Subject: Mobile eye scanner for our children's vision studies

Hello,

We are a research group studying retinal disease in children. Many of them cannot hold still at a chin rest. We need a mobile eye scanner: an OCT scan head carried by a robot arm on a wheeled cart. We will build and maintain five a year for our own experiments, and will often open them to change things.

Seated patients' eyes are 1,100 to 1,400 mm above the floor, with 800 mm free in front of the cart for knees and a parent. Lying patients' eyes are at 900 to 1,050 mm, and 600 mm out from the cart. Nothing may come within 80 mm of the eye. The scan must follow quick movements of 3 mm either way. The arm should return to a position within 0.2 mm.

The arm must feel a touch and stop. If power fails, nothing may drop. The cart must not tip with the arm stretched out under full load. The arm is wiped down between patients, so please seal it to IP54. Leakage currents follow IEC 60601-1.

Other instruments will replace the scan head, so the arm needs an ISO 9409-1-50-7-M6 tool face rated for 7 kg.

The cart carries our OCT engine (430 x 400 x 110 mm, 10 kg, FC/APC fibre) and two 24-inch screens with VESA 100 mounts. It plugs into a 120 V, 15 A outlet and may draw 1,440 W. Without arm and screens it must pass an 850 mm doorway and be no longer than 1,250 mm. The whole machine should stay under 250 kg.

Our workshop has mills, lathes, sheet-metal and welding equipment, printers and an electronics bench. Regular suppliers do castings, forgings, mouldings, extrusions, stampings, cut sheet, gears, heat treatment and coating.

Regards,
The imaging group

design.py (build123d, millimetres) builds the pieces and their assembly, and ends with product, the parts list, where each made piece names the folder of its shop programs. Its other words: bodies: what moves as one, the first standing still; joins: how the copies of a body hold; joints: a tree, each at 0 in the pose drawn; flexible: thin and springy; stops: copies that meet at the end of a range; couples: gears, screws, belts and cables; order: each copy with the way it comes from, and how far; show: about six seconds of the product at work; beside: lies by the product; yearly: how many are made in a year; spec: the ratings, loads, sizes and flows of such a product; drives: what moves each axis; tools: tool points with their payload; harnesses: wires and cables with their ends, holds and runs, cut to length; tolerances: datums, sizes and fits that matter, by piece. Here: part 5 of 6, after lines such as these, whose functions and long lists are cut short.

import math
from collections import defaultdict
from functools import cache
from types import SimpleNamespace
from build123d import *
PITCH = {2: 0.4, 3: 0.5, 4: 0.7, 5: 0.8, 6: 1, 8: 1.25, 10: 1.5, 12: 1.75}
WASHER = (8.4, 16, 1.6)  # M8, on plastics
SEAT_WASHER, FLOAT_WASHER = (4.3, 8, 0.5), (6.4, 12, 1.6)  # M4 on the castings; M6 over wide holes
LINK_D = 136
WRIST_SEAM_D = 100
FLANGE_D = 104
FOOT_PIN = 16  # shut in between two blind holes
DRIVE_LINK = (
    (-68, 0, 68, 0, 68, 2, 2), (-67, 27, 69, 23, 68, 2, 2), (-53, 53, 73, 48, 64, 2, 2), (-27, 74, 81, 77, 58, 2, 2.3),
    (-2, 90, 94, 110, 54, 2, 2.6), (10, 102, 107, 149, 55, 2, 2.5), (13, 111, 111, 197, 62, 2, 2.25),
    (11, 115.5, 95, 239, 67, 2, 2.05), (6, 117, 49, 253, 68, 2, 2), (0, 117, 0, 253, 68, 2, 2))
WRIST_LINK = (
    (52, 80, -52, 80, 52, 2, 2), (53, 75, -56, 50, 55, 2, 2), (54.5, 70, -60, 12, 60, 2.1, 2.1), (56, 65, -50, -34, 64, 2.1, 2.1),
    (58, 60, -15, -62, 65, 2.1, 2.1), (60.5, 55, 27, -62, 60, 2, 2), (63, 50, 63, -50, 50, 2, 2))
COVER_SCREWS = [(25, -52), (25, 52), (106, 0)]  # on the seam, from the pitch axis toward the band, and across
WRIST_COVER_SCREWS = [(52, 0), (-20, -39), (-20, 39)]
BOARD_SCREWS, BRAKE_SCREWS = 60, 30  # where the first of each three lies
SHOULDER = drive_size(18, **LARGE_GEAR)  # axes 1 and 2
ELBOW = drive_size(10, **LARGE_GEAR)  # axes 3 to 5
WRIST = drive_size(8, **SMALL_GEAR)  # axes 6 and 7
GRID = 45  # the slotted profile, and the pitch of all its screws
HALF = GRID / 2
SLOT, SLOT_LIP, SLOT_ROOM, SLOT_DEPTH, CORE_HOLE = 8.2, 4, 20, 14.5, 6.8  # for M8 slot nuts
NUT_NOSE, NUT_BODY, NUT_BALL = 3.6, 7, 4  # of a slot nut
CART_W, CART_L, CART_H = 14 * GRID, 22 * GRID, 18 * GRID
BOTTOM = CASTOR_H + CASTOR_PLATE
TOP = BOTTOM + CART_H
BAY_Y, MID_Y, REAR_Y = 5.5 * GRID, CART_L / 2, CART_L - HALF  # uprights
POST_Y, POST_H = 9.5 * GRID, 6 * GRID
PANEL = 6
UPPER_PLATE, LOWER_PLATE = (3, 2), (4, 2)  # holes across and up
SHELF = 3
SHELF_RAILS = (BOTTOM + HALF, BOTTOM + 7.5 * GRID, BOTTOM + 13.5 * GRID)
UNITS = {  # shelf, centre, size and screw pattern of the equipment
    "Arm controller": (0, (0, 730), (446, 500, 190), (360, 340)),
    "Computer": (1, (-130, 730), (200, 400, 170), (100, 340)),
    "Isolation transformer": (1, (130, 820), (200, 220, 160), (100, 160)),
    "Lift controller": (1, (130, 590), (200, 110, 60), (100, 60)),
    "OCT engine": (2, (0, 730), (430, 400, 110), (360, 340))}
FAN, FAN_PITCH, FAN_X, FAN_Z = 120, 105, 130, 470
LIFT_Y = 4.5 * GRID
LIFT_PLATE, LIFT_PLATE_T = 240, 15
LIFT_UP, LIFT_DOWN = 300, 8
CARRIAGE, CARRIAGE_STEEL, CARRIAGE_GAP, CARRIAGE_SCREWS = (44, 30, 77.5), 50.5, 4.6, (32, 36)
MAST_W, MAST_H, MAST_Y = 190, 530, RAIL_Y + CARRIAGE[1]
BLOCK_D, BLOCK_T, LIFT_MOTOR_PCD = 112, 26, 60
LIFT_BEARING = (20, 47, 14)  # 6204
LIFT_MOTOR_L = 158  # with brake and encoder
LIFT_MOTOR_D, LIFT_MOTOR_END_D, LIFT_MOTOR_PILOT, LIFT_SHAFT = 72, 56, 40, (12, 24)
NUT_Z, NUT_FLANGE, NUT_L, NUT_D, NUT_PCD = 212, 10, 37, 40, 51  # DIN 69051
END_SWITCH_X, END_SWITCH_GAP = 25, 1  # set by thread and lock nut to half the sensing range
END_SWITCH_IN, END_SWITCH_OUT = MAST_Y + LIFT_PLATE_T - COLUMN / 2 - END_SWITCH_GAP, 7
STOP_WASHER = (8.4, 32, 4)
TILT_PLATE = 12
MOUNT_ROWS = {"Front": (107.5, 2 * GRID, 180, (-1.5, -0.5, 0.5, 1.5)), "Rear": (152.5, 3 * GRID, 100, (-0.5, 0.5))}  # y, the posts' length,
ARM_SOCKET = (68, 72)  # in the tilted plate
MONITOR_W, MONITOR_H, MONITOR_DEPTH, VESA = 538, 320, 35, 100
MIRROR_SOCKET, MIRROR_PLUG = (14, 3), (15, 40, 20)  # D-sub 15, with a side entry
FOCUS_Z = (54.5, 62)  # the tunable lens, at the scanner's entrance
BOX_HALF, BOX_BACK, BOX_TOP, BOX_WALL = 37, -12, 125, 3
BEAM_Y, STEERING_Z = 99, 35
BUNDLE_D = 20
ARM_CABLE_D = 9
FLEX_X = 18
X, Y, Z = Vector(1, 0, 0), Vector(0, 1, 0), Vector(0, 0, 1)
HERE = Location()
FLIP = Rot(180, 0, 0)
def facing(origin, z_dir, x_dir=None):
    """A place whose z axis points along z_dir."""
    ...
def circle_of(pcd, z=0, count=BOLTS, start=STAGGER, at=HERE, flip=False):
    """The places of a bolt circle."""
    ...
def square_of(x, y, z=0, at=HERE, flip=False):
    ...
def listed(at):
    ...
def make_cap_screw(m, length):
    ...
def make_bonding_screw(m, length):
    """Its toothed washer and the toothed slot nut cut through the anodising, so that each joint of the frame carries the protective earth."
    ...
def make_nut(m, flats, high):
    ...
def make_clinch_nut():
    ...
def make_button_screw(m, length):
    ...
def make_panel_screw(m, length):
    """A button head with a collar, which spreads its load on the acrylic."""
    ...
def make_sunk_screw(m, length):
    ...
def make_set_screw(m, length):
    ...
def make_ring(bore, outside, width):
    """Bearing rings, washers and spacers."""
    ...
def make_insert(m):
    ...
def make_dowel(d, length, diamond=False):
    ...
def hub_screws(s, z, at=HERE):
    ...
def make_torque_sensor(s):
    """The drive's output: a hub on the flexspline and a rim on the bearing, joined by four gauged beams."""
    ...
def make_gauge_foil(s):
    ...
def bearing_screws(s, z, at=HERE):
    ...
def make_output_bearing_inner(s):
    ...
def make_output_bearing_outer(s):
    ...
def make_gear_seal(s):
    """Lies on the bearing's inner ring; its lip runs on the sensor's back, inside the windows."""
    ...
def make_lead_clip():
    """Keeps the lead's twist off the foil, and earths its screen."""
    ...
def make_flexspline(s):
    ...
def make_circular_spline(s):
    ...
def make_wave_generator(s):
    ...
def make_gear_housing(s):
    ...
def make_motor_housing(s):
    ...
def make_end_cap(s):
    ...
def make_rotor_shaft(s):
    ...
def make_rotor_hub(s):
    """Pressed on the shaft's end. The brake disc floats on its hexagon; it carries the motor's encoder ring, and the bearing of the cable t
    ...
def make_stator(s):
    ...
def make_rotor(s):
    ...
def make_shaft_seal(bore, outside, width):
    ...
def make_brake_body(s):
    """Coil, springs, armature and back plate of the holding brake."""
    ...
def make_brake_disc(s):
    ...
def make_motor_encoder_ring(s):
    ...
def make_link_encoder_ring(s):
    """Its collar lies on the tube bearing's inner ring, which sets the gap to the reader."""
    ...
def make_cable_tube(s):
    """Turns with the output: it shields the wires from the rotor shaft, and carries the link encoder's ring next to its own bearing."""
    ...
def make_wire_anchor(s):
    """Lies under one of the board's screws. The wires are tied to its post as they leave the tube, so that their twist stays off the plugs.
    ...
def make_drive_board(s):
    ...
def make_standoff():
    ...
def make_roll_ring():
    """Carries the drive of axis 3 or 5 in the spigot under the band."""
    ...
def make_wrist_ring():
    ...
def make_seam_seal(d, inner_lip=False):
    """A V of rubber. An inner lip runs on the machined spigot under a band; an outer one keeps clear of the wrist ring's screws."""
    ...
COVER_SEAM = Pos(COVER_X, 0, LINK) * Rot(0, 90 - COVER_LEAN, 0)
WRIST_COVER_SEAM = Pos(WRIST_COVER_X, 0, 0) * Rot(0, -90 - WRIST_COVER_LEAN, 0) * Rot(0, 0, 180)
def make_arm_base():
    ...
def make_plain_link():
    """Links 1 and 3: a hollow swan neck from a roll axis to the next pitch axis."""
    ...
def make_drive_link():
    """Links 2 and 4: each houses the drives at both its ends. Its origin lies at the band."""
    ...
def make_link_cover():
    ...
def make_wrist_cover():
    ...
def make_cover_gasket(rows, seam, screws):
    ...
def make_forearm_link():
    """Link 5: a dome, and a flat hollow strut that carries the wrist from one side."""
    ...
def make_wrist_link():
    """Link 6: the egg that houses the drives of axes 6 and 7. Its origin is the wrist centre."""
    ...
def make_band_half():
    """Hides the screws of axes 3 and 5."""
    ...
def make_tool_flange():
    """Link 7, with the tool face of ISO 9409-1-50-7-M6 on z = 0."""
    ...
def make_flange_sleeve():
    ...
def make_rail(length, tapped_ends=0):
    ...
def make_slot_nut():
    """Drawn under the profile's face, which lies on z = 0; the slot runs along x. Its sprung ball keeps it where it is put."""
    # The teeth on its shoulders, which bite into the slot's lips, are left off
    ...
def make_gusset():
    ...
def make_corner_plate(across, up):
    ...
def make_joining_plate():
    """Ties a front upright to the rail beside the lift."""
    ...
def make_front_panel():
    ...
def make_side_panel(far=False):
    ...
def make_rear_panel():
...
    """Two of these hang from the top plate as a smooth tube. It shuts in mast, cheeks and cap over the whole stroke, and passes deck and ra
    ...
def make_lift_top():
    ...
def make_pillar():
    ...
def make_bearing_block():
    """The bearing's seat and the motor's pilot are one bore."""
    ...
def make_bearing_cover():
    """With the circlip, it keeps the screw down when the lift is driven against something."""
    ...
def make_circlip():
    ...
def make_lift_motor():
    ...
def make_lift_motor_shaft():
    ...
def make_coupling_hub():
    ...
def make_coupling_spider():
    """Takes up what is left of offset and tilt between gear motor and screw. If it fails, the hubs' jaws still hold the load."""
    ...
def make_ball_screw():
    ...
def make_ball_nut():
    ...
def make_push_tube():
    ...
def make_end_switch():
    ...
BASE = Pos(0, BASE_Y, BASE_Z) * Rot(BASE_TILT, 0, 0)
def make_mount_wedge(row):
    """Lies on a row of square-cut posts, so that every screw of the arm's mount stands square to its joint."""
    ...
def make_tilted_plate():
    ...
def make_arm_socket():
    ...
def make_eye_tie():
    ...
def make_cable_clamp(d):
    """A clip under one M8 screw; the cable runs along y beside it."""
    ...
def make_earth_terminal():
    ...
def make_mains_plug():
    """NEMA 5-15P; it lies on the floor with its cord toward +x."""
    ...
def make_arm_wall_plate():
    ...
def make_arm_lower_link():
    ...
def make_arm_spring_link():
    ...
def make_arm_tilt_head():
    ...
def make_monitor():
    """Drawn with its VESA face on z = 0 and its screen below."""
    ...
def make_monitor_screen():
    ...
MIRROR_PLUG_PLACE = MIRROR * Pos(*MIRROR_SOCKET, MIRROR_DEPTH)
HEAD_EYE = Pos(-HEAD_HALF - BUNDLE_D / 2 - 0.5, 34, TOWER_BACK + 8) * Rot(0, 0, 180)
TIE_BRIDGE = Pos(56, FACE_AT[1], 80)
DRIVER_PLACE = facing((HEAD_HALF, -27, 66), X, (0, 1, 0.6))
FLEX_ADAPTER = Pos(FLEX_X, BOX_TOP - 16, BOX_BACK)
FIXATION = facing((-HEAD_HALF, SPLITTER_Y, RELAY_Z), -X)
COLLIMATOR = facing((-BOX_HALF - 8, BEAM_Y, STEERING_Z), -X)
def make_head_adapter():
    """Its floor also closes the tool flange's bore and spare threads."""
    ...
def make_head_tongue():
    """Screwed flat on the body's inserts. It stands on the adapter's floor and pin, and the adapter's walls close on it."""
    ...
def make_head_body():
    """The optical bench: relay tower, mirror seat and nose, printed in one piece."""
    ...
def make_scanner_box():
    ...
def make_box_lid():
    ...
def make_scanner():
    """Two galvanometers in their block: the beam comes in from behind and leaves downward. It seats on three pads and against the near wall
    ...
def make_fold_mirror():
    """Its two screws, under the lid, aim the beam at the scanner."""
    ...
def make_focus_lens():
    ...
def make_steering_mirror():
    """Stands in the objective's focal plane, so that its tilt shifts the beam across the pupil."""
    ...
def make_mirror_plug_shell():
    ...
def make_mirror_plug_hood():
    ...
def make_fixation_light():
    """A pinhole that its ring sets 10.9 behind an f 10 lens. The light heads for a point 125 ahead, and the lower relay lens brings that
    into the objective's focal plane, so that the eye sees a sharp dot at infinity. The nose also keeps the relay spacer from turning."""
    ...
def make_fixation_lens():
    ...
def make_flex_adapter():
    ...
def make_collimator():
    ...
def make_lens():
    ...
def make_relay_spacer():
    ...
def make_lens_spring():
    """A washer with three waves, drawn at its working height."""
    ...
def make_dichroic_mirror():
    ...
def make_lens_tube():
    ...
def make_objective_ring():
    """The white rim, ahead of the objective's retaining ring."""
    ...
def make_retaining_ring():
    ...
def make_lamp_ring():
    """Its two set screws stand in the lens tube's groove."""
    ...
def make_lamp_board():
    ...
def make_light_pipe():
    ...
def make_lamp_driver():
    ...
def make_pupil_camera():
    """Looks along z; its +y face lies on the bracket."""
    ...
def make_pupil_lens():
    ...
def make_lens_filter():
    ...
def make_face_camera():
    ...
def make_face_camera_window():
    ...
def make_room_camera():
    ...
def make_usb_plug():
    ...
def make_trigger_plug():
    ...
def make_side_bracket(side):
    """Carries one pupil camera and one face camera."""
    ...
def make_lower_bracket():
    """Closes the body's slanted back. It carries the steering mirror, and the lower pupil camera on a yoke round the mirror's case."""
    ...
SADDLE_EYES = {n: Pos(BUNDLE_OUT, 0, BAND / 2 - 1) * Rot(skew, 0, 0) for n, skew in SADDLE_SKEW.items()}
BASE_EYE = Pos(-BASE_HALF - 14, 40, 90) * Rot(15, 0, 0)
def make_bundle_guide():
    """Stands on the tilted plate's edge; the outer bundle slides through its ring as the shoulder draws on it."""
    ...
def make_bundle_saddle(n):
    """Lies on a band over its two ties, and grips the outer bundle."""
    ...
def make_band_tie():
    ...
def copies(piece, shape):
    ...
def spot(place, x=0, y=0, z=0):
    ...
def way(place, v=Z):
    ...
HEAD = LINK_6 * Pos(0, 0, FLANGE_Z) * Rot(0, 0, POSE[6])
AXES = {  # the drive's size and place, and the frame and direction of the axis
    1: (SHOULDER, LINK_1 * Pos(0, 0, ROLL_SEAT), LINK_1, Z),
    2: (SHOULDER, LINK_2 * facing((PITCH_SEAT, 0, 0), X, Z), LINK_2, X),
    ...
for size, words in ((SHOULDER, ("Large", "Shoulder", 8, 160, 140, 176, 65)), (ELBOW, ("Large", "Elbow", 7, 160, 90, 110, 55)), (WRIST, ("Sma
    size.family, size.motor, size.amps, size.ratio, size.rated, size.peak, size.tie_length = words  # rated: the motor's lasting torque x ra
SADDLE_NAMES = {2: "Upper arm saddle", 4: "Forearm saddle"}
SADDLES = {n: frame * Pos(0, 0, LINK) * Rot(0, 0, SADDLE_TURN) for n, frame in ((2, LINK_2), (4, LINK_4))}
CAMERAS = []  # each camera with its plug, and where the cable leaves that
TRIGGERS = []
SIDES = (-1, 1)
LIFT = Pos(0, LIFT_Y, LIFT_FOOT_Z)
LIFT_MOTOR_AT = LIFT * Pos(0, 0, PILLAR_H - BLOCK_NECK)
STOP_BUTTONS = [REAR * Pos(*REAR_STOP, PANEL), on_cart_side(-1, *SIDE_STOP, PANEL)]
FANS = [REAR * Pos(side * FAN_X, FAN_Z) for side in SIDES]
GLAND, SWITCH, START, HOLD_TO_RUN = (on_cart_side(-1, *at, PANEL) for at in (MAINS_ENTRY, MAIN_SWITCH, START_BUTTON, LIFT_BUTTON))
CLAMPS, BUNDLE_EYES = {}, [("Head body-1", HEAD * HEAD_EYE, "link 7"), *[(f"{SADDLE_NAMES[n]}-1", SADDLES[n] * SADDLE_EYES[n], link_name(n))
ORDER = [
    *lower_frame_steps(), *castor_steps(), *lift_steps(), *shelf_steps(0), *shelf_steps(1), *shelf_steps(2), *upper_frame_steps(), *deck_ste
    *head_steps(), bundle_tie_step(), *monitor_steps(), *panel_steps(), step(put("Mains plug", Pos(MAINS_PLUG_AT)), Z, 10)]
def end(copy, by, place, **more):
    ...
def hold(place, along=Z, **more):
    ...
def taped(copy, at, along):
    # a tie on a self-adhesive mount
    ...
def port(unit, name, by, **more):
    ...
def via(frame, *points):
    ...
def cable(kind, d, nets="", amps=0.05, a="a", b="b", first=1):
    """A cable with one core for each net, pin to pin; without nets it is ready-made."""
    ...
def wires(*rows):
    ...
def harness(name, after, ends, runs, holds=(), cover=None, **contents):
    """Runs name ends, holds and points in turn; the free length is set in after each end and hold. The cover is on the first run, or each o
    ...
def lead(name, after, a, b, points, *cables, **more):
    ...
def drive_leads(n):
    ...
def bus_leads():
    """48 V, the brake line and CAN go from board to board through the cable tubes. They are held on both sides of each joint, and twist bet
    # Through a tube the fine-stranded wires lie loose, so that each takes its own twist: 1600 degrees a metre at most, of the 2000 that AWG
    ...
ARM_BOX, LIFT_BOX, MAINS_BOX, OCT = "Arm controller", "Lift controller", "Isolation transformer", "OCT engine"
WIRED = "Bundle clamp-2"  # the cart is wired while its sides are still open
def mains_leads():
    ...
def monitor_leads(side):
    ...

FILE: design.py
def control_leads():
    socket = end("Arm socket-1", "M23 8", BASE * Pos(*ARM_SOCKET, -TILT_PLATE - 18) * FLIP)
    harness("Arm cable", WIRED, {"a": port(ARM_BOX, "arm", "M23 8"), "b": socket},
            [["a", (150, 360, 275), (230, 345, 400), (240, 310, 560), (255, 230, 590), "frame", (255, 225, 300), (200, 255, 250), (140, 285, 320), "lift", (115, 270, 845), "b"]], CLAMPS[1],
            cables=[cable("8x0.75 screened robot cable", ARM_CABLE_D, "+48V GND +48V GND BRAKE_48V CANH CANL PE", (5, 5, 5, 5, 1.1, 0.05, 0.05, 0))])
    lead("Arm network", WIRED, port(ARM_BOX, "data", "RJ45"), port("Computer", "data", "RJ45"), [(-150, 420, 380), (-150, 430, 495)], cable("Cat6", 5.5))
    lead("Engine data", WIRED, port("Computer", "engine", "USB-A"), port(OCT, "data", "USB-A"), [(-95, 455, 680), (-50, 450, 780)], cable("USB cable", 4))
    lead("Lift control", WIRED, port(ARM_BOX, "lift", "pluggable 3.81 6"), port(LIFT_BOX, "stop", "pluggable 3.81 6"), [(48, 430, 380), (72, 445, 510)], cable("6x0.25 screened cable", 6.1, "STO_A STO_A_RETURN STO_B STO_B_RETURN CANH CANL"))
    lead("Lift motor", WIRED, end("Lift motor-1", "lead", LIFT_MOTOR_AT * facing((LIFT_MOTOR_END_D / 2, 0, 8 - LIFT_MOTOR_L), X)), port(LIFT_BOX, "motor", "Mini-Fit 2x4"),
         [taped("Lift foot plate-1", (108, LIFT_Y, BOTTOM + GRID - 4.45), X), (170, 235, 205), (135, 335, 228), (95, 395, 400), (155, 450, 530)],
         cable("8x0.75 cable", 8.5, "MOTOR_A MOTOR_B +24V GND COUNT_A COUNT_B BRAKE_A BRAKE_B", (5, 5, 0.05, 0.05, 0.01, 0.01, 0.4, 0.4)))
    down_the_mast = [(END_SWITCH_X, 339, 488), *[taped("Mast plate-1", (END_SWITCH_X, LIFT_Y + MAST_Y + LIFT_PLATE_T + 1.7, z), -Z) for z in (440, 365)]]  # and out under the shroud
    for k, (name, points) in enumerate((("low", [(40, 385, 260), (65, 395, 440), (122, 455, 530)]), ("high", [*down_the_mast, (30, 355, 325), (50, 392, 400), (60, 405, 500), (104, 450, 534)]))):
        lead(f"End switch {name}", "Deck-1", end(f"End switch-{k + 1}", "lead", LIFT * END_SWITCHES[k] * Pos(0, 0, END_SWITCH_OUT)), port(LIFT_BOX, name, "M8 3", keyed="labels"), points, cable("3x0.14 cable", 3, "+24V GND LIMIT"))
    buttons = {name: end(f"Emergency stop contacts-{k + 1}", "ferrule", STOP_BUTTONS[k] * facing((15 * side, 0, -38), X * side), pitch=8) for k, (name, side) in enumerate((("rear", -1), ("side", 1)))}
    harness("Stop buttons", WIRED, {"a": port(ARM_BOX, "stop", "pluggable 3.81 8"), **buttons},
            [["a", (-45, 420, 385), taped("Cross rail-7", (-5, MID_Y - HALF - 3, SHELF_RAILS[1] + 13), Z), (70, 440, 640), (225, 420, 765),
              *[taped("Shelf-3", (235, y, SHELF_RAILS[2] + HALF + SHELF + 3), Y) for y in (560, 700, 840)], (225, 940, 820), "rear"],
             ["a", (-75, 420, 375), (-270, 400, 560), (-275, 370, 780), (-255, 250, 833), "side"]],
            cables=[cable("4x0.5 cable", 5.5, " ".join(f"{name.upper()}_{pin}" for pin in (11, 12, 21, 22)), b=name, first=1 + 4 * k) for k, name in enumerate(buttons)])
    lead("Start lead", "@far side panel", port("Computer", "start", "pluggable 3.81 2"), end("Start button contacts-1", "ferrule", START * facing((0, 20, -38), Y), pitch=8),
         [(-222, 440, 635), (-290, 400, 660), taped("Far side panel-1", (2.2 - CART_W / 2, 335, 750), (0, -1, 0.5)), (-258, 248, 770), (-262, 130, 765)], cable("2x0.25 cable", 4, "START GND"))
    lead("Lift button lead", "@far side panel", port(LIFT_BOX, "run", "pluggable 3.81 4"), end("Lift button contacts-1", "ferrule", HOLD_TO_RUN * facing((15, 0, -38), X), pitch=8),
         [(78, 450, 600), (75, 428, 780), *[taped("Cross rail-11", (x, POST_Y + 12, TOP - GRID - 2.6), -X) for x in (10, -190)]], cable("4x0.25 cable", 4.8, "RUN_13 RUN_14 RUN_23 RUN_24"))
    fans = {f"fan {k + 1}": end(f"Fan-{k + 1}", "lead", FANS[k] * facing((-side * FAN / 2, 0, -15), X * -side)) for k, side in enumerate(SIDES)}
    harness("Fans", "@rear panel", {"a": port(LIFT_BOX, "fans", "Micro-Fit 2x2"), **fans},
            [["a", (25, 490, 536), (5, 530, 525), (0, 720, 515), "fork"], *[["fork", (-25 * side, 965, 605), fan] for fan, side in zip(fans, SIDES)]], {"fork": hold(Pos(0, 915, 560), (0, 1, 0.6))},
            cables=[cable("2x0.14 cable", 3, "+24V GND", 0.13, b=fan, first=1 + 2 * k) for k, fan in enumerate(fans)])


# ---------------------------------------------------------------- Along the arm, and on the scan head
def outer_bundle():
    def head(*points):
        return via(HEAD, *points)

    ends = {
        **{f"usb {k}": port("Computer", f"usb {k}", "USB-A", keyed="any camera works in any socket") for k in range(1, 7)},
        **{f"camera {k}": end(camera, "USB-C", at, drawn=plug) for k, (camera, plug, at) in enumerate(CAMERAS, 1)},
        **{f"shutter {k}": end(camera, "push-pull 6", at, drawn=plug, keyed="all three carry the same pulse") for k, (camera, plug, at) in enumerate(TRIGGERS, 1)},
        "fibre": port(OCT, "fibre", "LC"), "engine": port(OCT, "head", "D-sub 37"),
        "collimator": end("Fibre collimator-1", "LC", HEAD * COLLIMATOR * Pos(0, 0, 9) * Rot(0, 0, 90), exit=way(HEAD, -Y)), "adapter": end("Flex adapter-1", "JST GH 6", HEAD * FLEX_ADAPTER * facing((0, -10, -4), -Y)),
        "scanner 1": end("Galvanometer scanner-1", "Micro-Fit 2x3", HEAD * facing((2, BEAM_Y + 2, 135.5), -X, Z), exit=way(HEAD, -Y), keyed="by length"),
        "scanner 2": end("Galvanometer scanner-1", "Micro-Fit 2x3", HEAD * facing((0, 139, 91), -Z), keyed="by length"),
        "driver": end("Lamp driver-1", "JST GH 12", HEAD * DRIVER_PLACE * facing((0, -8, 5.5), -Y)),
        "mirror": end("Steering mirror-1", "D-sub 15", HEAD * MIRROR_PLUG_PLACE * facing((0, MIRROR_PLUG[1] / 2, 11), Y), drawn="Mirror plug hood-1"),
        "fixation": end("Fixation light-1", "lead", HEAD * FIXATION * facing((-6, 0, 1.7), -X))}
    holds = {
        **CLAMPS[-1], **{f"saddle {n}": hold(SADDLES[n] * SADDLE_EYES[n], by=f"{SADDLE_NAMES[n]}-1") for n in SADDLES},
        "computer": hold(Pos(-204, 410, 600), -Y), "fork": hold(Pos(-225, 300, 640), (-0.3, -1, 0)),
        "head": hold(HEAD * HEAD_EYE, by="Head body-1"), "left": hold(HEAD * Pos(-56, -5, 80), (0, -1, -0.2)), "chin": hold(HEAD * Pos(0, -152, 72), X),
        "left tie": hold(HEAD * TIE_BRIDGE * Pos(-2 * TIE_BRIDGE.position.X, 0, -7.6), -Y, tie="Left camera bracket-1"), "right tie": hold(HEAD * TIE_BRIDGE * Pos(0, 0, -4.2), Y, tie="Right camera bracket-1")}
    runs = [
        ["lift", (-133, 320, 900), (-140, 315, 1020), (-145, 230, 1065), *via(BASE * BASE_EYE, (0, 0, -50), (0, 0, 0), (0, 0, 40)), (-130, -70, 1078), (-118, -155, 1130), (-100, -205, 1215),
         "saddle 2", (-113, -265, 1395), (-198, -265, 1395), (-230, -280, 1320), (-180, -303, 1271), (-115, -366, 1298),
         "saddle 4", (-127, -520, 1395), (-220, -535, 1405), (-255, -565, 1340), (-190, -620, 1275), (-80, -700, 1270), "head"],
        ["chin", *head((45, -135, 76)), "right tie"], ["fork", (-255, 215, 600), "frame", (-255, 222, 320), (-200, 255, 270), (-142, 285, 340), "lift"],
        *[[f"usb {k}", "computer"] for k in range(1, 7)], ["computer", "fork"], ["fibre", (-200, 410, 815), (-222, 365, 670), "fork"], ["engine", (-172, 395, 780), (-205, 360, 665), "fork"],
        ["head", *head((-52, 38, 95), (-42, 50, 132), (-22, 72, 138)), "scanner 1"], ["head", *head((-46, 50, 82), (-46, 100, 68), (-35, 138, 48), (-5, 140, 58)), "scanner 2"],
        ["head", *head((-56, 32, 86), (-88, 6, 90), (-112, 12, 52), (-94, 58, 34)), "collimator"], ["head", *head((-47, 50, 80), (-47, 78, 68), (-48, 80, 10), (-20, 78, -22)), "adapter"],
        *[["left", *head((-58, -35, 60), (-85, -30, 28), (-115, -5, 40)), name] for name in ("camera 4", "shutter 3")],
        ["head", *head((-52, 26, 75)), "left", "left tie", *head((-45, -135, 74)), "chin"],
        ["left tie", *head((-64, -140, 82), (-72, -165, 112)), "camera 5"], ["left", *head((-64, -40, 76), (-84, -58, 52), (-74, -30, 30)), "camera 6"],
        *[["left tie", *head((-52, -140, 62), (-38, -195, 48), (-14, -210, 54)), name] for name in ("camera 1", "shutter 1")], ["chin", *head((45, -165, 88), (72, -163, 126)), "camera 3"],
        *[["right tie", *head((68, -40, 55), (86, -12, 52)), name] for name in ("camera 2", "shutter 2")], ["right tie", *head((62, -25, 70), (58, 0, 42)), "driver"],
        ["left tie", *head((-52, -135, 78), (-28, -168, 84), (4, -160, 74)), "mirror"], ["left tie", *head((-46, -40, 76), (-39, -12, 80)), "fixation"]]
    cables = [
        # Each camera's cable has a redriver in its plug, and AWG20 power cores that lose 0.17 V at 0.6 A.
        *[cable("black active USB 3 robot cable with redriver, AWG20 power", 5, amps=0.6, a=f"usb {k}", b=f"camera {k}") for k in range(1, 7)], cable("yellow fibre", 3, amps=0, a="fibre", b="collimator"),
        *[cable("2x0.14 cable", 3, f"TRIGGER_{k} GND", a="driver", b=f"shutter {k}", first=3 + 2 * k) for k in (1, 2, 3)],
        *[cable("6x0.14 screened robot cable", 4.5, "COIL_A COIL_B SENSE_A SENSE_B BIAS GND", (0.8, 0.8, 0.01, 0.01, 0.03, 0.03), "engine", f"scanner {k}", 6 * k - 5) for k in (1, 2)],
        cable("10x0.08 screened robot cable", 5, "TIP_A TIP_B TILT_A TILT_B TIP_SENSE_A TIP_SENSE_B TILT_SENSE_A TILT_SENSE_B BIAS GND",  # five pairs
              (0.3,) * 4 + (0.01,) * 4 + (0.03,) * 2, "engine", "mirror", 13),
        cable("2x0.14 cable", 3, "FIXATION GND", a="driver", b="fixation", first=11),
        cable("6x0.08 robot cable", 3.5, "FOCUS_A FOCUS_B SDA SCL +3V3 GND", (0.3, 0.3, 0.01, 0.01, 0.01, 0.01), "engine", "adapter", 27), cable("4x0.14 robot cable", 3.8, "+12V GND TRIGGER GND", a="engine", b="driver", first=23)]
    harness("Outer bundle", "@scan head", ends, runs, holds, {0: "white ties", 1: "yellow ties", 2: "white ties"}, cables=cables)
    lead("Focus flex", "Flex adapter-1", end("Focus lens-1", "FFC 20", HEAD * facing((FLEX_X, BOX_TOP + 5, sum(FOCUS_Z) / 2), Y)), end("Flex adapter-1", "FFC 20", HEAD * FLEX_ADAPTER * facing((0, 10, -4), Y)),
         head((FLEX_X, 148, 45), (FLEX_X, 143, 0)), cable("FFC 20-way 0.5 pitch orange", 0.15, amps=0.3))
    lead("Lamp lead", "Lamp driver-1", end("Lamp driver-1", "JST GH 2", HEAD * DRIVER_PLACE * facing((0, 8, 5.5), Y), keyed="by length"), {"board": "Lamp board-1", "ref": "J1"},
         head((45, -46, 80), (46, -68, 112), (42, -100, 140), (16, -124, 160)), wires=wires(("+12V", "AWG26 black", 0.03), ("GND", "AWG26 grey", 0.03)), cover="sleeve")


for axis_number in AXES:
    drive_leads(axis_number)
for monitor_side in SIDES:
    monitor_leads(monitor_side)
bus_leads()
mains_leads()
control_leads()
outer_bundle()


# ================================================================ Parts list
ALUMINIUM, EXTRUSION = "aluminium 6061-T6", "aluminium 6063-T6"
BLUE, WHITE, BLACK, ARM_WHITE, SILVER, STEEL, SEAL_GREY = "#1d3f55 anodised", "#eceeee plastic", "black plastic", "#f1f0ea paint", "aluminium", "bright steel", "#6b6b68 plastic"
CASTOR = "swivel castor 100 x 32, M12 stem, with brake, 100 kg"
STOP_BUTTON = "mushroom emergency stop for panels to 6 mm, 22 mm hole, 2 NC contacts, 24 V 3 A"
BREAKER = "two-pole rotary main switch with 15 A breaker in a closed case with cord grips and a three-way earth block, 22 mm hole, 250 V"
PUSH_BUTTON = "flush push button for panels to 6 mm, 22 mm hole, 1 NO contact, 24 V"
RUN_BUTTON = "flush push button for panels to 6 mm, 22 mm hole, 2 NO contacts, 24 V"
CORD_GLAND = "cable gland M20 with strain relief"
LIFT_MOTOR = "planetary gear motor 24 V 120 W, 10 to 1, 300 rpm, 3.8 N m, with encoder and 24 V spring-applied brake, 5 N m at the output"
BALL_SCREW = "ball screw 25 x 5 with machined ends and flange nut"
COUPLING = "jaw coupling 14, 30 x 35, two hubs bored 12 H7 with keyways, spider 98 Shore A, 12.5 N m"
LIFT_GUIDE = "profile rail and carriage 20, standard, 540 long, 17.8 kN, with two carriages, preloaded"
MONITOR_ARM = "gas-spring monitor arm with wall plate, VESA 100"
MONITOR = "24 inch monitor, 120 V 20 W"
LARGE_BEARING = "sealed crossed roller output bearing for a size 25 gear, 68 x 118 x 14, flanged outer ring with pin hole, tapped inner ring, preloaded, static 17.9 kN"
SMALL_BEARING = "sealed crossed roller output bearing for a size 17 gear, 49 x 89 x 12.5, flanged outer ring with pin hole, tapped inner ring, preloaded, static 8.35 kN"
LARGE_REDUCER = "strain wave reducer, high-torque component set 25, 160 to 1, 87 N m, mean limit 140 N m, repeated peak 229 N m"
SMALL_REDUCER = "strain wave reducer, component set 17, 120 to 1, 24 N m, repeated peak 54 N m"
LARGE_BRAKE = "spring-applied brake 1.5 N m, 48 V 8.4 W, floating disc for a 27 hexagon, 66 x 12"
SMALL_BRAKE = "spring-applied brake 0.4 N m, 48 V 5 W, floating disc for a 20 hexagon, 49 x 10"
LARGE_TUBE_BEARING = "shielded thin ball bearing 6703, 17 x 23 x 4"
SMALL_TUBE_BEARING = "shielded thin ball bearing 6701, 12 x 18 x 4"
SHOULDER_MOTOR = f"frameless torque motor 70 x 18, bore 40, 1.25 N m, 48 V {SHOULDER.amps} A"
ELBOW_MOTOR = f"frameless torque motor 70 x 10, bore 40, 0.75 N m, 48 V {ELBOW.amps} A"
WRIST_MOTOR = f"frameless torque motor 50 x 8, bore 26, 0.25 N m, 48 V {WRIST.amps} A"
CAMERA_LENS = "C-mount lens 25 mm with infrared filter"
DEPTH_CAMERA = "short-range stereo depth camera 42 x 42 x 23, 5 V 2 W"
FIXATION_LIGHT = "green LED dot projector 8 mm with 25 um pinhole, f 10 lens, lockable focus ring for 60 mm to infinity and lead, 12 V 5 mA"
D_SUB = "D-sub plug, 15 pins, with jack screws and a low side-entry hood"


def made(name, material, finish):
    return {"folder": name.lower().replace(" ", "_"), "material": material, "finish": finish}


def bought(name, material=None, finish=None, grams=None, threads=None):
    return {word: value for word, value in dict(bought=name, material=material, finish=finish, grams=grams, threads=threads).items() if value}


def threads(d, places, depth, male=False, pitch=None):
    return [{"male": male, "d": d, "pitch": pitch or PITCH[d], "from": spot(at), "to": spot(at, z=-depth)} for at in listed(places)]


if __name__ == "__main__":
    assembly = Compound(children=[
        *copies("Side rail", make_rail(CART_L, 2)),  # Side rail
        *copies("Cross rail", make_rail(CART_W - 2 * GRID)),  # Cross rail
        *copies("Upright", make_rail(CART_H - 2 * GRID)),  # Upright
        *copies("Front upright", make_rail(CART_H - 3 * GRID)),  # Front upright
        *copies("Inner rail", make_rail(POST_Y - HALF, 1)),  # Inner rail
        *copies("Spacer rail", make_rail(GRID, 1)),  # Spacer rail
        *copies("Monitor post", make_rail(POST_H)),  # Monitor post
        *copies("Front mount post", make_rail(MOUNT_ROWS["Front"][1], 2)),  # Front mount post
        *copies("Front mount wedge", make_mount_wedge("Front")),  # Front mount wedge
        *copies("Rear mount post", make_rail(MOUNT_ROWS["Rear"][1], 2)),  # Rear mount post
        *copies("Rear mount wedge", make_mount_wedge("Rear")),  # Rear mount wedge
        *copies("Upper corner plate", make_corner_plate(*UPPER_PLATE)),  # Upper corner plate
        *copies("Lower corner plate", make_corner_plate(*LOWER_PLATE)),  # Lower corner plate
        *copies("Joining plate", make_joining_plate()),  # Joining plate
        *copies("Castor plate", make_castor_plate()),  # Castor plate
        *copies("Front panel", make_front_panel()),  # Front panel
        *copies("Near side panel", make_side_panel()),  # Near side panel
        *copies("Far side panel", make_side_panel(far=True)),  # Far side panel
        *copies("Rear panel", make_rear_panel()),  # Rear panel
        *copies("Deck", make_deck()),  # Deck
        *copies("Shelf", make_shelf()),  # Shelf
        *copies("Bumper", make_bumper()),  # Bumper
        *copies("Gusset", make_gusset()),  # Gusset
        *copies("Slot nut", make_slot_nut()),  # Slot nut
        *copies("Handle", make_handle()),  # Handle
        *copies("Castor head", make_castor_head()),  # Castor head
        *copies("Castor fork", make_castor_fork()),  # Castor fork
        *copies("Castor wheel", make_castor_wheel()),  # Castor wheel
        *copies("Arm controller", make_unit("Arm controller")),  # Arm controller
        *copies("Computer", make_unit("Computer")),  # Computer
        *copies("Isolation transformer", make_unit("Isolation transformer")),  # Isolation transformer
        *copies("Lift controller", make_unit("Lift controller")),  # Lift controller
        *copies("OCT engine", make_unit("OCT engine")),  # OCT engine
        *copies("Fan", make_fan()),  # Fan
        *copies("Emergency stop button", make_stop_button()),  # Emergency stop button
        *copies("Emergency stop contacts", make_button_contacts()),  # Emergency stop contacts
        *copies("Main switch knob", make_main_switch_knob()),  # Main switch knob
        *copies("Main switch", make_main_switch()),  # Main switch
        *copies("Start button", make_push_button()),  # Start button
        *copies("Start button contacts", make_button_contacts()),  # Start button contacts
        *copies("Lift button", make_push_button()),  # Lift button
        *copies("Lift button contacts", make_button_contacts()),  # Lift button contacts
        *copies("Cord gland", make_cord_gland()),  # Cord gland
        *copies("Gland nut", make_gland_nut()),  # Gland nut
        *copies("Deck grommet", make_grommet()),  # Deck grommet
        *copies("Keyboard", make_keyboard()),  # Keyboard
        *copies("Mouse", make_mouse()),  # Mouse
        *copies("Lift column", make_lift_column()),  # Lift column
        *copies("Column cap", make_column_cap()),  # Column cap
        *copies("Mast plate", make_mast_plate()),  # Mast plate
        *copies("Mast cheek", make_mast_cheek()),  # Mast cheek
        *copies("Guide rail", make_guide_rail()),  # Guide rail
        *copies("Guide carriage", make_guide_carriage()),  # Guide carriage
        *copies("Lift foot plate", make_lift_foot()),  # Lift foot plate
        *copies("Lift top plate", make_lift_top()),  # Lift top plate
        *copies("Lift shroud half", make_shroud_half()),  # Lift shroud half
        *copies("Lift pillar", make_pillar()),  # Lift pillar
        *copies("Lift bearing block", make_bearing_block()),  # Lift bearing block
        *copies("Push tube", make_push_tube()),  # Push tube
        *copies("Tilted plate", make_tilted_plate()),  # Tilted plate
        *copies("Lift motor", make_lift_motor()),  # Lift motor
        *copies("Lift motor shaft", make_lift_motor_shaft()),  # Lift motor shaft
        *copies("Coupling hub", make_coupling_hub()),  # Coupling hub
        *copies("Coupling spider", make_coupling_spider()),  # Coupling spider
        *copies("Ball screw", make_ball_screw()),  # Ball screw
        *copies("Ball nut", make_ball_nut()),  # Ball nut
        *copies("Lift bearing inner ring", make_ring(LIFT_BEARING[0], 28.6, LIFT_BEARING[2])),  # Lift bearing inner ring
        *copies("Lift bearing outer ring", make_ring(28.7, *LIFT_BEARING[1:])),  # Lift bearing outer ring
        *copies("Stop washer", make_ring(*STOP_WASHER)),  # Stop washer
        *copies("End switch", make_end_switch()),  # End switch
        *copies("Arm socket", make_arm_socket()),  # Arm socket
        *copies("Monitor arm wall plate", make_arm_wall_plate()),  # Monitor arm wall plate
        *copies("Monitor arm lower link", make_arm_lower_link()),  # Monitor arm lower link
        *copies("Monitor arm spring link", make_arm_spring_link()),  # Monitor arm spring link
        *copies("Monitor arm tilt head", make_arm_tilt_head()),  # Monitor arm tilt head
        *copies("Monitor", make_monitor()),  # Monitor
        *copies("Monitor screen", make_monitor_screen()),  # Monitor screen
        *copies("Arm base", make_arm_base()),  # Arm base
        *copies("Plain link", make_plain_link()),  # Plain link
        *copies("Drive link", make_drive_link()),  # Drive link
        *copies("Forearm link", make_forearm_link()),  # Forearm link
        *copies("Wrist link", make_wrist_link()),  # Wrist link
        *copies("Link cover", make_link_cover()),  # Link cover
        *copies("Wrist cover", make_wrist_cover()),  # Wrist cover
        *copies("Link cover gasket", make_cover_gasket(DRIVE_LINK, COVER_SEAM, COVER_SCREWS)),  # Link cover gasket
        *copies("Wrist cover gasket", make_cover_gasket(WRIST_LINK, WRIST_COVER_SEAM, WRIST_COVER_SCREWS)),  # Wrist cover gasket
        *copies("Band half", make_band_half()),  # Band half
        *copies("Bundle guide", make_bundle_guide()),  # Bundle guide
        *copies("Upper arm saddle", make_bundle_saddle(2)),  # Upper arm saddle
        *copies("Forearm saddle", make_bundle_saddle(4)),  # Forearm saddle
        *copies("Band tie", make_band_tie()),  # Band tie
        *copies("Bundle tie", make_eye_tie()),  # Bundle tie
        *copies("Roll drive ring", make_roll_ring()),  # Roll drive ring
        *copies("Wrist drive ring", make_wrist_ring()),  # Wrist drive ring
        *copies("Tool flange", make_tool_flange()),  # Tool flange
        *copies("Flange sleeve", make_flange_sleeve()),  # Flange sleeve
        *copies("Link seam seal", make_seam_seal(LINK_D, inner_lip=True)),  # Link seam seal
        *copies("Wrist seam seal", make_seam_seal(WRIST_SEAM_D)),  # Wrist seam seal
        *copies("Flange seam seal", make_seam_seal(FLANGE_D)),  # Flange seam seal
        *copies("Large torque sensor", make_torque_sensor(SHOULDER)),  # Large torque sensor
        *copies("Large gear housing", make_gear_housing(SHOULDER)),  # Large gear housing
        *copies("Large drive board", make_drive_board(SHOULDER)),  # Large drive board
        *copies("Large gauge foil", make_gauge_foil(SHOULDER)),  # Large gauge foil
        *copies("Large output bearing inner ring", make_output_bearing_inner(SHOULDER)),  # Large output bearing inner ring
        *copies("Large output bearing outer ring", make_output_bearing_outer(SHOULDER)),  # Large output bearing outer ring
        *copies("Large flexspline", make_flexspline(SHOULDER)),  # Large flexspline
        *copies("Large circular spline", make_circular_spline(SHOULDER)),  # Large circular spline
        *copies("Large wave generator", make_wave_generator(SHOULDER)),  # Large wave generator
        *copies("Large shaft seal", make_shaft_seal(*SHOULDER.seal)),  # Large shaft seal
        *copies("Large tube seal", make_shaft_seal(*SHOULDER.tube_seal)),  # Large tube seal
        *copies("Large gear seal", make_gear_seal(SHOULDER)),  # Large gear seal
        *copies("Large tube bearing inner ring", make_ring(SHOULDER.tube_ball[0], SHOULDER.tube_ball[0] + 2, SHOULDER.tube_ball[2])),  # Large tube bearing inner ring
        *copies("Large tube bearing outer ring", make_ring(SHOULDER.tube_ball[0] + 2.1, *SHOULDER.tube_ball[1:])),  # Large tube bearing outer ring
        *copies("Large rotor hub", make_rotor_hub(SHOULDER)),  # Large rotor hub
        *copies("Large wire anchor", make_wire_anchor(SHOULDER)),  # Large wire anchor
        *copies("Large rotor bearing inner ring", make_ring(SHOULDER.ball[0], SHOULDER.ball_race, SHOULDER.ball[2])),  # Large rotor bearing inner ring
        *copies("Large rotor bearing outer ring", make_ring(SHOULDER.ball_race + 0.1, *SHOULDER.ball[1:])),  # Large rotor bearing outer ring
        *copies("Large end cap", make_end_cap(SHOULDER)),  # Large end cap
        *copies("Large brake", make_brake_body(SHOULDER)),  # Large brake
        *copies("Large brake disc", make_brake_disc(SHOULDER)),  # Large brake disc
        *copies("Large motor encoder ring", make_motor_encoder_ring(SHOULDER)),  # Large motor encoder ring
        *copies("Large link encoder ring", make_link_encoder_ring(SHOULDER)),  # Large link encoder ring
        *copies("Small torque sensor", make_torque_sensor(WRIST)),  # Small torque sensor
        *copies("Small gear housing", make_gear_housing(WRIST)),  # Small gear housing
        *copies("Small end cap", make_end_cap(WRIST)),  # Small end cap
        *copies("Small drive board", make_drive_board(WRIST)),  # Small drive board
        *copies("Small gauge foil", make_gauge_foil(WRIST)),  # Small gauge foil
        *copies("Small output bearing inner ring", make_output_bearing_inner(WRIST)),  # Small output bearing inner ring
        *copies("Small output bearing outer ring", make_output_bearing_outer(WRIST)),  # Small output bearing outer ring
        *copies("Small flexspline", make_flexspline(WRIST)),  # Small flexspline
        *copies("Small circular spline", make_circular_spline(WRIST)),  # Small circular spline
        *copies("Small wave generator", make_wave_generator(WRIST)),  # Small wave generator
        *copies("Small shaft seal", make_shaft_seal(*WRIST.seal)),  # Small shaft seal
        *copies("Small tube seal", make_shaft_seal(*WRIST.tube_seal)),  # Small tube seal

        *copies("Small gear seal", make_gear_seal(WRIST)),  # Small gear seal
        *copies("Small tube bearing inner ring", make_ring(WRIST.tube_ball[0], WRIST.tube_ball[0] + 2, WRIST.tube_ball[2])),  # Small tube bearing inner ring
        *copies("Small tube bearing outer ring", make_ring(WRIST.tube_ball[0] + 2.1, *WRIST.tube_ball[1:])),  # Small tube bearing outer ring
        *copies("Small rotor hub", make_rotor_hub(WRIST)),  # Small rotor hub
        *copies("Small wire anchor", make_wire_anchor(WRIST)),  # Small wire anchor
        *copies("Small rotor bearing inner ring", make_ring(WRIST.ball[0], WRIST.ball_race, WRIST.ball[2])),  # Small rotor bearing inner ring
        *copies("Small rotor bearing outer ring", make_ring(WRIST.ball_race + 0.1, *WRIST.ball[1:])),  # Small rotor bearing outer ring
        *copies("Small brake", make_brake_body(WRIST)),  # Small brake
        *copies("Small brake disc", make_brake_disc(WRIST)),  # Small brake disc
        *copies("Small motor encoder ring", make_motor_encoder_ring(WRIST)),  # Small motor encoder ring
        *copies("Small link encoder ring", make_link_encoder_ring(WRIST)),  # Small link encoder ring
        *copies("Shoulder motor housing", make_motor_housing(SHOULDER)),  # Shoulder motor housing
        *copies("Shoulder rotor shaft", make_rotor_shaft(SHOULDER)),  # Shoulder rotor shaft
        *copies("Shoulder cable tube", make_cable_tube(SHOULDER)),  # Shoulder cable tube
        *copies("Shoulder stator", make_stator(SHOULDER)),  # Shoulder stator
        *copies("Shoulder rotor", make_rotor(SHOULDER)),  # Shoulder rotor
        *copies("Elbow motor housing", make_motor_housing(ELBOW)),  # Elbow motor housing
        *copies("Elbow rotor shaft", make_rotor_shaft(ELBOW)),  # Elbow rotor shaft
        *copies("Elbow cable tube", make_cable_tube(ELBOW)),  # Elbow cable tube
        *copies("Elbow stator", make_stator(ELBOW)),  # Elbow stator
        *copies("Elbow rotor", make_rotor(ELBOW)),  # Elbow rotor
        *copies("Wrist motor housing", make_motor_housing(WRIST)),  # Wrist motor housing
        *copies("Wrist rotor shaft", make_rotor_shaft(WRIST)),  # Wrist rotor shaft
        *copies("Wrist cable tube", make_cable_tube(WRIST)),  # Wrist cable tube
        *copies("Wrist stator", make_stator(WRIST)),  # Wrist stator
        *copies("Wrist rotor", make_rotor(WRIST)),  # Wrist rotor
        *copies("Board standoff", make_standoff()),  # Board standoff
        *copies("Sensor lead clip", make_lead_clip()),  # Sensor lead clip
        *copies("Head adapter", make_head_adapter()),  # Head adapter
        *copies("Head tongue", make_head_tongue()),  # Head tongue
        *copies("Head body", make_head_body()),  # Head body
        *copies("Scanner box", make_scanner_box()),  # Scanner box
        *copies("Scanner box lid", make_box_lid()),  # Scanner box lid
        *copies("Right camera bracket", make_side_bracket(1)),  # Right camera bracket
        *copies("Left camera bracket", make_side_bracket(-1)),  # Left camera bracket
        *copies("Lower camera bracket", make_lower_bracket()),  # Lower camera bracket
        *copies("Objective ring", make_objective_ring()),  # Objective ring
        *copies("Relay spacer", make_relay_spacer()),  # Relay spacer
        *copies("Lamp ring", make_lamp_ring()),  # Lamp ring
        *copies("Lamp board", make_lamp_board()),  # Lamp board
        *copies("Galvanometer scanner", make_scanner()),  # Galvanometer scanner
        *copies("Steering mirror", make_steering_mirror()),  # Steering mirror
        *copies("Mirror plug shell", make_mirror_plug_shell()),  # Mirror plug shell
        *copies("Mirror plug hood", make_mirror_plug_hood()),  # Mirror plug hood
        *copies("Fold mirror", make_fold_mirror()),  # Fold mirror
        *copies("Focus lens", make_focus_lens()),  # Focus lens
        *copies("Fixation light", make_fixation_light()),  # Fixation light
        *copies("Fixation lens", make_fixation_lens()),  # Fixation lens
        *copies("Fibre collimator", make_collimator()),  # Fibre collimator
        *copies("Relay lens", make_lens()),  # Relay lens
        *copies("Objective lens", make_lens()),  # Objective lens
        *copies("Dichroic mirror", make_dichroic_mirror()),  # Dichroic mirror
        *copies("Lens tube", make_lens_tube()),  # Lens tube
        *copies("Lens retaining ring", make_retaining_ring()),  # Lens retaining ring
        *copies("Light pipe", make_light_pipe()),  # Light pipe
        *copies("Lamp driver", make_lamp_driver()),  # Lamp driver
        *copies("Pupil camera", make_pupil_camera()),  # Pupil camera
        *copies("Pupil camera lens", make_pupil_lens()),  # Pupil camera lens
        *copies("Pupil lens filter", make_lens_filter()),  # Pupil lens filter
        *copies("Face camera", make_face_camera()),  # Face camera
        *copies("Face camera window", make_face_camera_window()),  # Face camera window
        *copies("Room camera", make_room_camera()),  # Room camera
        *copies("USB plug", make_usb_plug()),  # USB plug
        *copies("Trigger plug", make_trigger_plug()),  # Trigger plug
        *copies("Insert M3", make_insert(3)),  # Insert M3
        *copies("Insert M4", make_insert(4)),  # Insert M4
        *copies("Nut M4", make_nut(4, 7, 3.2)),  # Nut M4
        *copies("Clinch nut M4", make_clinch_nut()),  # Clinch nut M4
        *copies("Dowel pin 6x12", make_dowel(6, 12)),  # Dowel pin 6x12
        *copies("Dowel pin 6x16", make_dowel(6, FOOT_PIN)),  # Dowel pin 6x16
        *copies("Dowel pin 3x8", make_dowel(3, 8)),  # Dowel pin 3x8
        *copies("Dowel pin 4x10", make_dowel(4, 10)),  # Dowel pin 4x10
        *copies("Hardened pin 3x8", make_dowel(3, 8)),  # Hardened pin 3x8
        *copies("Hardened pin 3x12", make_dowel(3, 12)),  # Hardened pin 3x12
        *copies("Hardened pin 4x12", make_dowel(4, 12)),  # Hardened pin 4x12
        *copies("Hardened pin 4x22", make_dowel(4, 22)),  # Hardened pin 4x22
        *copies("Hardened pin 6x16", make_dowel(6, 16)),  # Hardened pin 6x16
        *copies("Hardened pin 6x30", make_dowel(6, 30)),  # Hardened pin 6x30
        *copies("Bundle clamp", make_cable_clamp(BUNDLE_D)),  # Bundle clamp
        *copies("Arm cable clamp", make_cable_clamp(ARM_CABLE_D)),  # Arm cable clamp
        *copies("Earth terminal", make_earth_terminal()),  # Earth terminal
        *copies("Mains plug", make_mains_plug()),  # Mains plug
        *copies("Flex adapter", make_flex_adapter()),  # Flex adapter
        *copies("Washer M8", make_ring(*WASHER)),  # Washer M8
        *copies("Washer M6", make_ring(*FLOAT_WASHER)),  # Washer M6
        *copies("Hardened washer M4", make_ring(*SEAT_WASHER)),  # Hardened washer M4
        *copies("Diamond pin 6x16", make_dowel(6, FOOT_PIN, diamond=True)),  # Diamond pin 6x16
        *copies("Panel screw M8x16", make_panel_screw(8, 16)),  # Panel screw M8x16
        *copies("Bonding screw M8x16", make_bonding_screw(8, 16)),  # Bonding screw M8x16
        *copies("Bonding screw M8x25", make_bonding_screw(8, 25)),  # Bonding screw M8x25
        *copies("Lift bearing cover", make_bearing_cover()),  # Lift bearing cover
        *copies("Shaft circlip", make_circlip()),  # Shaft circlip
        *copies("Lens wave washer", make_lens_spring()),  # Lens wave washer
        *copies("Set screw M3x8, thread lock", make_set_screw(3, 8)),  # Set screw M3x8, thread lock
        *copies("Button screw M3x4, thread lock", make_button_screw(3, 4)),  # Button screw M3x4, thread lock
        *copies("Button screw M3x5", make_button_screw(3, 5)),  # Button screw M3x5
        *copies("Button screw M3x5, thread lock", make_button_screw(3, 5)),  # Button screw M3x5, thread lock
        *copies("Button screw M3x6, thread lock", make_button_screw(3, 6)),  # Button screw M3x6, thread lock
        *copies("Button screw M3x8", make_button_screw(3, 8)),  # Button screw M3x8
        *copies("Button screw M3x10", make_button_screw(3, 10)),  # Button screw M3x10
        *copies("Button screw M4x6", make_button_screw(4, 6)),  # Button screw M4x6
        *copies("Button screw M4x16", make_button_screw(4, 16)),  # Button screw M4x16
        *copies("Button screw M5x10", make_button_screw(5, 10)),  # Button screw M5x10
        *copies("Button screw M8x16", make_button_screw(8, 16)),  # Button screw M8x16
        *copies("Button screw M8x16, thread lock", make_button_screw(8, 16)),  # Button screw M8x16, thread lock
        *copies("Cap screw M3x8", make_cap_screw(3, 8)),  # Cap screw M3x8
        *copies("Cap screw M3x10", make_cap_screw(3, 10)),  # Cap screw M3x10
        *copies("Cap screw M3x10, thread lock", make_cap_screw(3, 10)),  # Cap screw M3x10, thread lock
        *copies("Cap screw M3x12", make_cap_screw(3, 12)),  # Cap screw M3x12
        *copies("Cap screw M3x12, thread lock", make_cap_screw(3, 12)),  # Cap screw M3x12, thread lock
        *copies("Cap screw M3x14, thread lock", make_cap_screw(3, 14)),  # Cap screw M3x14, thread lock
        *copies("Cap screw M3x16", make_cap_screw(3, 16)),  # Cap screw M3x16
        *copies("Cap screw M3x16, thread lock", make_cap_screw(3, 16)),  # Cap screw M3x16, thread lock
        *copies("Cap screw M3x45, thread lock", make_cap_screw(3, 45)),  # Cap screw M3x45, thread lock
        *copies("Cap screw M4x10", make_cap_screw(4, 10)),  # Cap screw M4x10
        *copies("Cap screw M4x10, thread lock", make_cap_screw(4, 10)),  # Cap screw M4x10, thread lock
        *copies("Cap screw M4x12, thread lock", make_cap_screw(4, 12)),  # Cap screw M4x12, thread lock
        *copies("Cap screw M4x16, thread lock", make_cap_screw(4, 16)),  # Cap screw M4x16, thread lock
        *copies("Cap screw M4x20, thread lock", make_cap_screw(4, 20)),  # Cap screw M4x20, thread lock
        *copies("Cap screw M4x22, thread lock", make_cap_screw(4, 22)),  # Cap screw M4x22, thread lock
        *copies("Cap screw M4x25, thread lock", make_cap_screw(4, 25)),  # Cap screw M4x25, thread lock
        *copies("Cap screw M4x55, thread lock", make_cap_screw(4, 55)),  # Cap screw M4x55, thread lock
        *copies("Cap screw M4x65, thread lock", make_cap_screw(4, 65)),  # Cap screw M4x65, thread lock
        *copies("Cap screw M5x20", make_cap_screw(5, 20)),  # Cap screw M5x20
        *copies("Cap screw M5x20, thread lock", make_cap_screw(5, 20)),  # Cap screw M5x20, thread lock
        *copies("Cap screw M5x25", make_cap_screw(5, 25)),  # Cap screw M5x25
        *copies("Cap screw M5x70", make_cap_screw(5, 70)),  # Cap screw M5x70
        *copies("Cap screw M6x14, thread lock", make_cap_screw(6, 14)),  # Cap screw M6x14, thread lock
        *copies("Cap screw M6x20, thread lock", make_cap_screw(6, 20)),  # Cap screw M6x20, thread lock
        *copies("Cap screw M8x16", make_cap_screw(8, 16)),  # Cap screw M8x16
        *copies("Cap screw M8x20", make_cap_screw(8, 20)),  # Cap screw M8x20
        *copies("Cap screw M8x25", make_cap_screw(8, 25)),  # Cap screw M8x25
        *copies("Cap screw M8x30", make_cap_screw(8, 30)),  # Cap screw M8x30
        *copies("Cap screw M8x45", make_cap_screw(8, 45)),  # Cap screw M8x45
        *copies("Cap screw M10x30", make_cap_screw(10, 30)),  # Cap screw M10x30
        *copies("Countersunk screw M3x12, thread lock", make_sunk_screw(3, 12)),  # Countersunk screw M3x12, thread lock
        *copies("Countersunk screw M5x12, thread lock", make_sunk_screw(5, 12)),  # Countersunk screw M5x12, thread lock
    ])

product = {
    "name": "Mobile robotic eye scanner: OCT scan head on a seven-axis robot arm with lift and cart",
    "yearly": 5,
    "pieces": {
        "Side rail": made("Side rail", EXTRUSION, BLUE),
        "Cross rail": made("Cross rail", EXTRUSION, BLUE),
        "Upright": made("Upright", EXTRUSION, BLUE),
        "Front upright": made("Front upright", EXTRUSION, BLUE),
        "Inner rail": made("Inner rail", EXTRUSION, BLUE),
        "Spacer rail": made("Spacer rail", EXTRUSION, BLUE),
        "Monitor post": made("Monitor post", EXTRUSION, BLUE),
        "Front mount post": made("Front mount post", EXTRUSION, BLUE),
        "Front mount wedge": made("Front mount wedge", ALUMINIUM, BLUE),
        "Rear mount post": made("Rear mount post", EXTRUSION, BLUE),
        "Rear mount wedge": made("Rear mount wedge", ALUMINIUM, BLUE),
        "Upper corner plate": made("Upper corner plate", ALUMINIUM, BLUE),
        "Lower corner plate": made("Lower corner plate", ALUMINIUM, BLUE),
        "Joining plate": made("Joining plate", ALUMINIUM, BLUE),
        "Castor plate": made("Castor plate", ALUMINIUM, BLUE),
        "Front panel": made("Front panel", "acrylic", WHITE),
        "Near side panel": made("Near side panel", "acrylic", WHITE),
        "Far side panel": made("Far side panel", "acrylic", WHITE),
        "Rear panel": made("Rear panel", "acrylic", WHITE),
        "Deck": made("Deck", "acrylic", WHITE),
        "Shelf": made("Shelf", "aluminium 5052-H32", "aluminium"),
        "Bumper": made("Bumper", "PA12", BLACK),
        "Gusset": bought("die-cast gusset 43 x 43 for 45 mm profile", "aluminium", BLUE, 62),
        "Slot nut": bought("T-slot nut M8 with spring ball and earthing teeth for 45 mm profile, slot 8", "zinc steel", "zinc steel", 15, threads(8, Pos(0, 0, NUT_NOSE - SLOT_LIP), NUT_NOSE + NUT_BODY)),
        "Handle": bought("bridge handle 178 x 52 for M8 screws", "PA6-GF30", BLACK, 95),
        "Castor head": bought(CASTOR, "zinc steel", "zinc steel", 110, threads(12, FLIP, 14, male=True)),
        "Castor fork": bought(CASTOR, "zinc steel", "chrome", 290),
        "Castor wheel": bought(CASTOR, "polyurethane on nylon", "#55585c plastic", 210),
        "Arm controller": bought("robot controller, 19 inch, 120 V in, 48 V out, 10 A lasting and 25 A for 2 s, with adjustable mains current limit, electronic fuse and brake chopper; two-channel stop input with safety relay for the drives and for a 48 V 2 A brake line", "steel case", "dark grey paint", 23000, threads(5, square_of(*UNITS["Arm controller"][3], flip=True), 10)),
        "Computer": bought("computer with graphics processor, 120 V 450 W", "steel case", "black paint", 9000, threads(5, square_of(*UNITS["Computer"][3], flip=True), 10)),
        "Isolation transformer": bought("medical isolation transformer 120 V 1800 VA with inrush limiter and six outlets", "steel case", "light grey paint", 19000, threads(5, square_of(*UNITS["Isolation transformer"][3], flip=True), 10)),
        "Lift controller": bought("lift controller 120 V to 24 V 8 A, with two-channel safe torque off and hold-to-run inputs, current limit, brake output and fan outlet", "steel case", "black paint", 1200, threads(5, square_of(*UNITS["Lift controller"][3], flip=True), 10)),
        "OCT engine": bought("swept-source OCT engine 1060 nm 100 kHz with reference path, detector and mirror drivers, 120 V 120 W", "steel case", "light grey paint", 10000, threads(5, square_of(*UNITS["OCT engine"][3], flip=True), 10)),
        "Fan": bought("axial fan 120 x 120 x 25 with M4 inserts, 24 V 3 W", "PBT", BLACK, 160, threads(4, square_of(FAN_PITCH, FAN_PITCH), 25)),
        "Emergency stop button": bought(STOP_BUTTON, "PA6", "#c0281e plastic", 20, threads(22, HERE, 18, True, 1.5)),
        "Emergency stop contacts": bought(STOP_BUTTON, "PA6", BLACK, 35, threads(22, Pos(0, 0, -PANEL), 13, False, 1.5)),
        "Main switch knob": bought(BREAKER, "PA6", BLACK, 25, threads(22, HERE, 18, True, 1.5)),
        "Main switch": bought(BREAKER, "PC", "light grey plastic", 260, threads(22, Pos(0, 0, -PANEL), 13, False, 1.5)),
        "Start button": bought(PUSH_BUTTON, "PA6", BLACK, 12, threads(22, HERE, 18, True, 1.5)),
        "Start button contacts": bought(PUSH_BUTTON, "PA6", BLACK, 30, threads(22, Pos(0, 0, -PANEL), 13, False, 1.5)),
        "Lift button": bought(RUN_BUTTON, "PA6", WHITE, 12, threads(22, HERE, 18, True, 1.5)),
        "Lift button contacts": bought(RUN_BUTTON, "PA6", BLACK, 35, threads(22, Pos(0, 0, -PANEL), 13, False, 1.5)),
        "Cord gland": bought(CORD_GLAND, "PA6", BLACK, 10, threads(20, HERE, 13, True, 1.5)),
        "Gland nut": bought("lock nut M20 x 1.5 for a cable gland", "PA6", BLACK, 2, threads(20, FLIP, 5, False, 1.5)),
        "Deck grommet": bought("rubber grommet 40 for 6 mm sheet", "rubber EPDM", "black rubber", 5),
        "Keyboard": bought("wireless keyboard", "ABS", "light grey plastic", 400),
        "Mouse": bought("wireless mouse", "ABS", "light grey plastic", 90),
        "Lift column": made("Lift column", ALUMINIUM, SILVER),
        "Column cap": made("Column cap", ALUMINIUM, SILVER),
        "Mast plate": made("Mast plate", ALUMINIUM, SILVER),
        "Mast cheek": made("Mast cheek", ALUMINIUM, SILVER),
        "Guide rail": bought(LIFT_GUIDE, "bearing steel", STEEL, 1190),
        "Guide carriage": bought(LIFT_GUIDE, "bearing steel", STEEL, 300, threads(5, square_of(*CARRIAGE_SCREWS, CARRIAGE[1]), 6)),
        "Lift foot plate": made("Lift foot plate", ALUMINIUM, SILVER),
        "Lift top plate": made("Lift top plate", ALUMINIUM, SILVER),
        "Lift shroud half": made("Lift shroud half", "aluminium 5052-H32", SILVER),
        "Lift pillar": made("Lift pillar", ALUMINIUM, SILVER),
        "Lift bearing block": made("Lift bearing block", ALUMINIUM, SILVER),
        "Push tube": made("Push tube", ALUMINIUM, SILVER),
        "Tilted plate": made("Tilted plate", ALUMINIUM, SILVER),
        "Lift motor": bought(LIFT_MOTOR, "steel", "black paint", 2650, threads(5, circle_of(LIFT_MOTOR_PCD, 0, 4, 0), 12)),
        "Lift motor shaft": bought(LIFT_MOTOR, "steel", STEEL, 64),
        "Coupling hub": bought(COUPLING, "aluminium", SILVER, 20),
        "Coupling spider": bought(COUPLING, "TPU", "#c0281e plastic", 4),
        "Ball screw": bought(BALL_SCREW, "hardened steel", STEEL, 1260, threads(8, Pos(0, 0, NUT_Z + NUT_L + LIFT_UP), 18)),
        "Ball nut": bought(BALL_SCREW, "hardened steel", STEEL, 320),
        "Lift bearing inner ring": bought("BEARING 6204"),
        "Lift bearing outer ring": bought("BEARING 6204"),
        "Stop washer": bought("shaft end washer 8.4 x 32 x 4", "steel", STEEL, 24),
        "End switch": bought("inductive proximity switch M8, 24 V, 2 mm on all metals, with lock nut and lead", "brass", "nickel", 20, threads(8, HERE, END_SWITCH_IN, True, 1)),
        "Arm socket": bought("M23 panel socket, 8 pins, earth pin bonded to its shell, M20 x 1.5 thread", "brass", "nickel", 60, threads(20, HERE, TILT_PLATE, True, 1.5)),
        "Monitor arm wall plate": bought(MONITOR_ARM, "aluminium", "black paint", 300),
        "Monitor arm lower link": bought(MONITOR_ARM, "aluminium", "black paint", 550),
        "Monitor arm spring link": bought(MONITOR_ARM, "aluminium", "black paint", 1100),
        "Monitor arm tilt head": bought(MONITOR_ARM, "aluminium", "black paint", 450),
        "Monitor": bought(MONITOR, "ABS", BLACK, 2900, threads(4, square_of(VESA, VESA), 10)),
        "Monitor screen": bought(MONITOR, "glass", "#0b0e14 plastic", 400),
        "Arm base": made("Arm base", "aluminium A356", ARM_WHITE),
        "Plain link": made("Plain link", "aluminium A356", ARM_WHITE),
        "Drive link": made("Drive link", "aluminium A356", ARM_WHITE),
        "Forearm link": made("Forearm link", "aluminium A356", ARM_WHITE),
        "Wrist link": made("Wrist link", "aluminium A356", ARM_WHITE),
        "Link cover": made("Link cover", "PA12", ARM_WHITE),
        "Wrist cover": made("Wrist cover", "PA12", ARM_WHITE),
        "Link cover gasket": made("Link cover gasket", "foam", SEAL_GREY),
        "Wrist cover gasket": made("Wrist cover gasket", "foam", SEAL_GREY),
        "Band half": made("Band half", "PA12", "#b4b4b0 paint"),
        "Bundle guide": made("Bundle guide", "PA12", BLACK),
        "Upper arm saddle": made("Upper arm saddle", "PA12", BLACK),
        "Forearm saddle": made("Forearm saddle", "PA12", BLACK),
        "Band tie": bought("cable tie 4.6 x 500", "PA6", BLACK, 3),
        "Bundle tie": bought("cable tie 3.6 x 140", "PA6", BLACK, 0.6),
        "Roll drive ring": made("Roll drive ring", ALUMINIUM, SILVER),
        "Wrist drive ring": made("Wrist drive ring", ALUMINIUM, SILVER),
        "Tool flange": made("Tool flange", "stainless steel 303", "stainless steel"),
        "Flange sleeve": made("Flange sleeve", ALUMINIUM, SILVER),
        "Link seam seal": bought("axial lip seal 128 x 135 x 1.8, V section, NBR", "rubber NBR", SEAL_GREY, 1),
        "Wrist seam seal": bought("axial lip seal 92 x 99 x 1.8, V section, NBR", "rubber NBR", SEAL_GREY, 1),
        "Flange seam seal": bought("axial lip seal 96 x 103 x 1.8, V section, NBR", "rubber NBR", SEAL_GREY, 1),
        "Large torque sensor": made("Large torque sensor", "aluminium 7075-T6", SILVER),
        "Large gear housing": made("Large gear housing", "aluminium 7075-T6", SILVER),
        "Large drive board": made("Large drive board", "FR4", "green"),
        "Large gauge foil": bought("strain gauge bridge on foil, eight grids, 92 mm", "polyimide", "#c87a1e plastic", 1),
        "Large output bearing inner ring": bought(LARGE_BEARING, "bearing steel", STEEL, 225, threads(SHOULDER.screw, bearing_screws(SHOULDER, -SHOULDER.bearing_end), SHOULDER.screw + 4)),
        "Large output bearing outer ring": bought(LARGE_BEARING, "bearing steel", STEEL, 240),
        "Large flexspline": bought(LARGE_REDUCER, "alloy steel", STEEL, 110, threads(SHOULDER.hub_screw, hub_screws(SHOULDER, -SHOULDER.hub), SHOULDER.boss)),
        "Large circular spline": bought(LARGE_REDUCER, "alloy steel", "blackened steel", 175),
        "Large wave generator": bought(LARGE_REDUCER, "alloy steel", STEEL, 126),
        "Large shaft seal": bought("rotary shaft seal 25 x 32 x 4, NBR", "rubber NBR", "black rubber", 2),
        "Large tube seal": bought("rotary shaft seal 18 x 24 x 3, NBR", "rubber NBR", "black rubber", 0.8),
        "Large gear seal": bought("axial lip seal 62 x 76 x 1.3, NBR", "rubber NBR", "black rubber", 1),
        "Large tube bearing inner ring": bought(LARGE_TUBE_BEARING, "bearing steel", STEEL, 1.6),
        "Large tube bearing outer ring": bought(LARGE_TUBE_BEARING, "bearing steel", STEEL, 2.4),
        "Large rotor hub": made("Large rotor hub", "stainless steel 303", "stainless steel"),
        "Large wire anchor": made("Large wire anchor", "PA12", BLACK),
        "Large rotor bearing inner ring": bought("BEARING 6805"),
        "Large rotor bearing outer ring": bought("BEARING 6805"),
        "Large end cap": made("Large end cap", ALUMINIUM, SILVER),
        "Large brake": bought(LARGE_BRAKE, "steel", "blackened steel", 210, threads(3, circle_of(SHOULDER.brake_pcd, -SHOULDER.brake_end, 3, BOARD_SCREWS, flip=True), 7)),
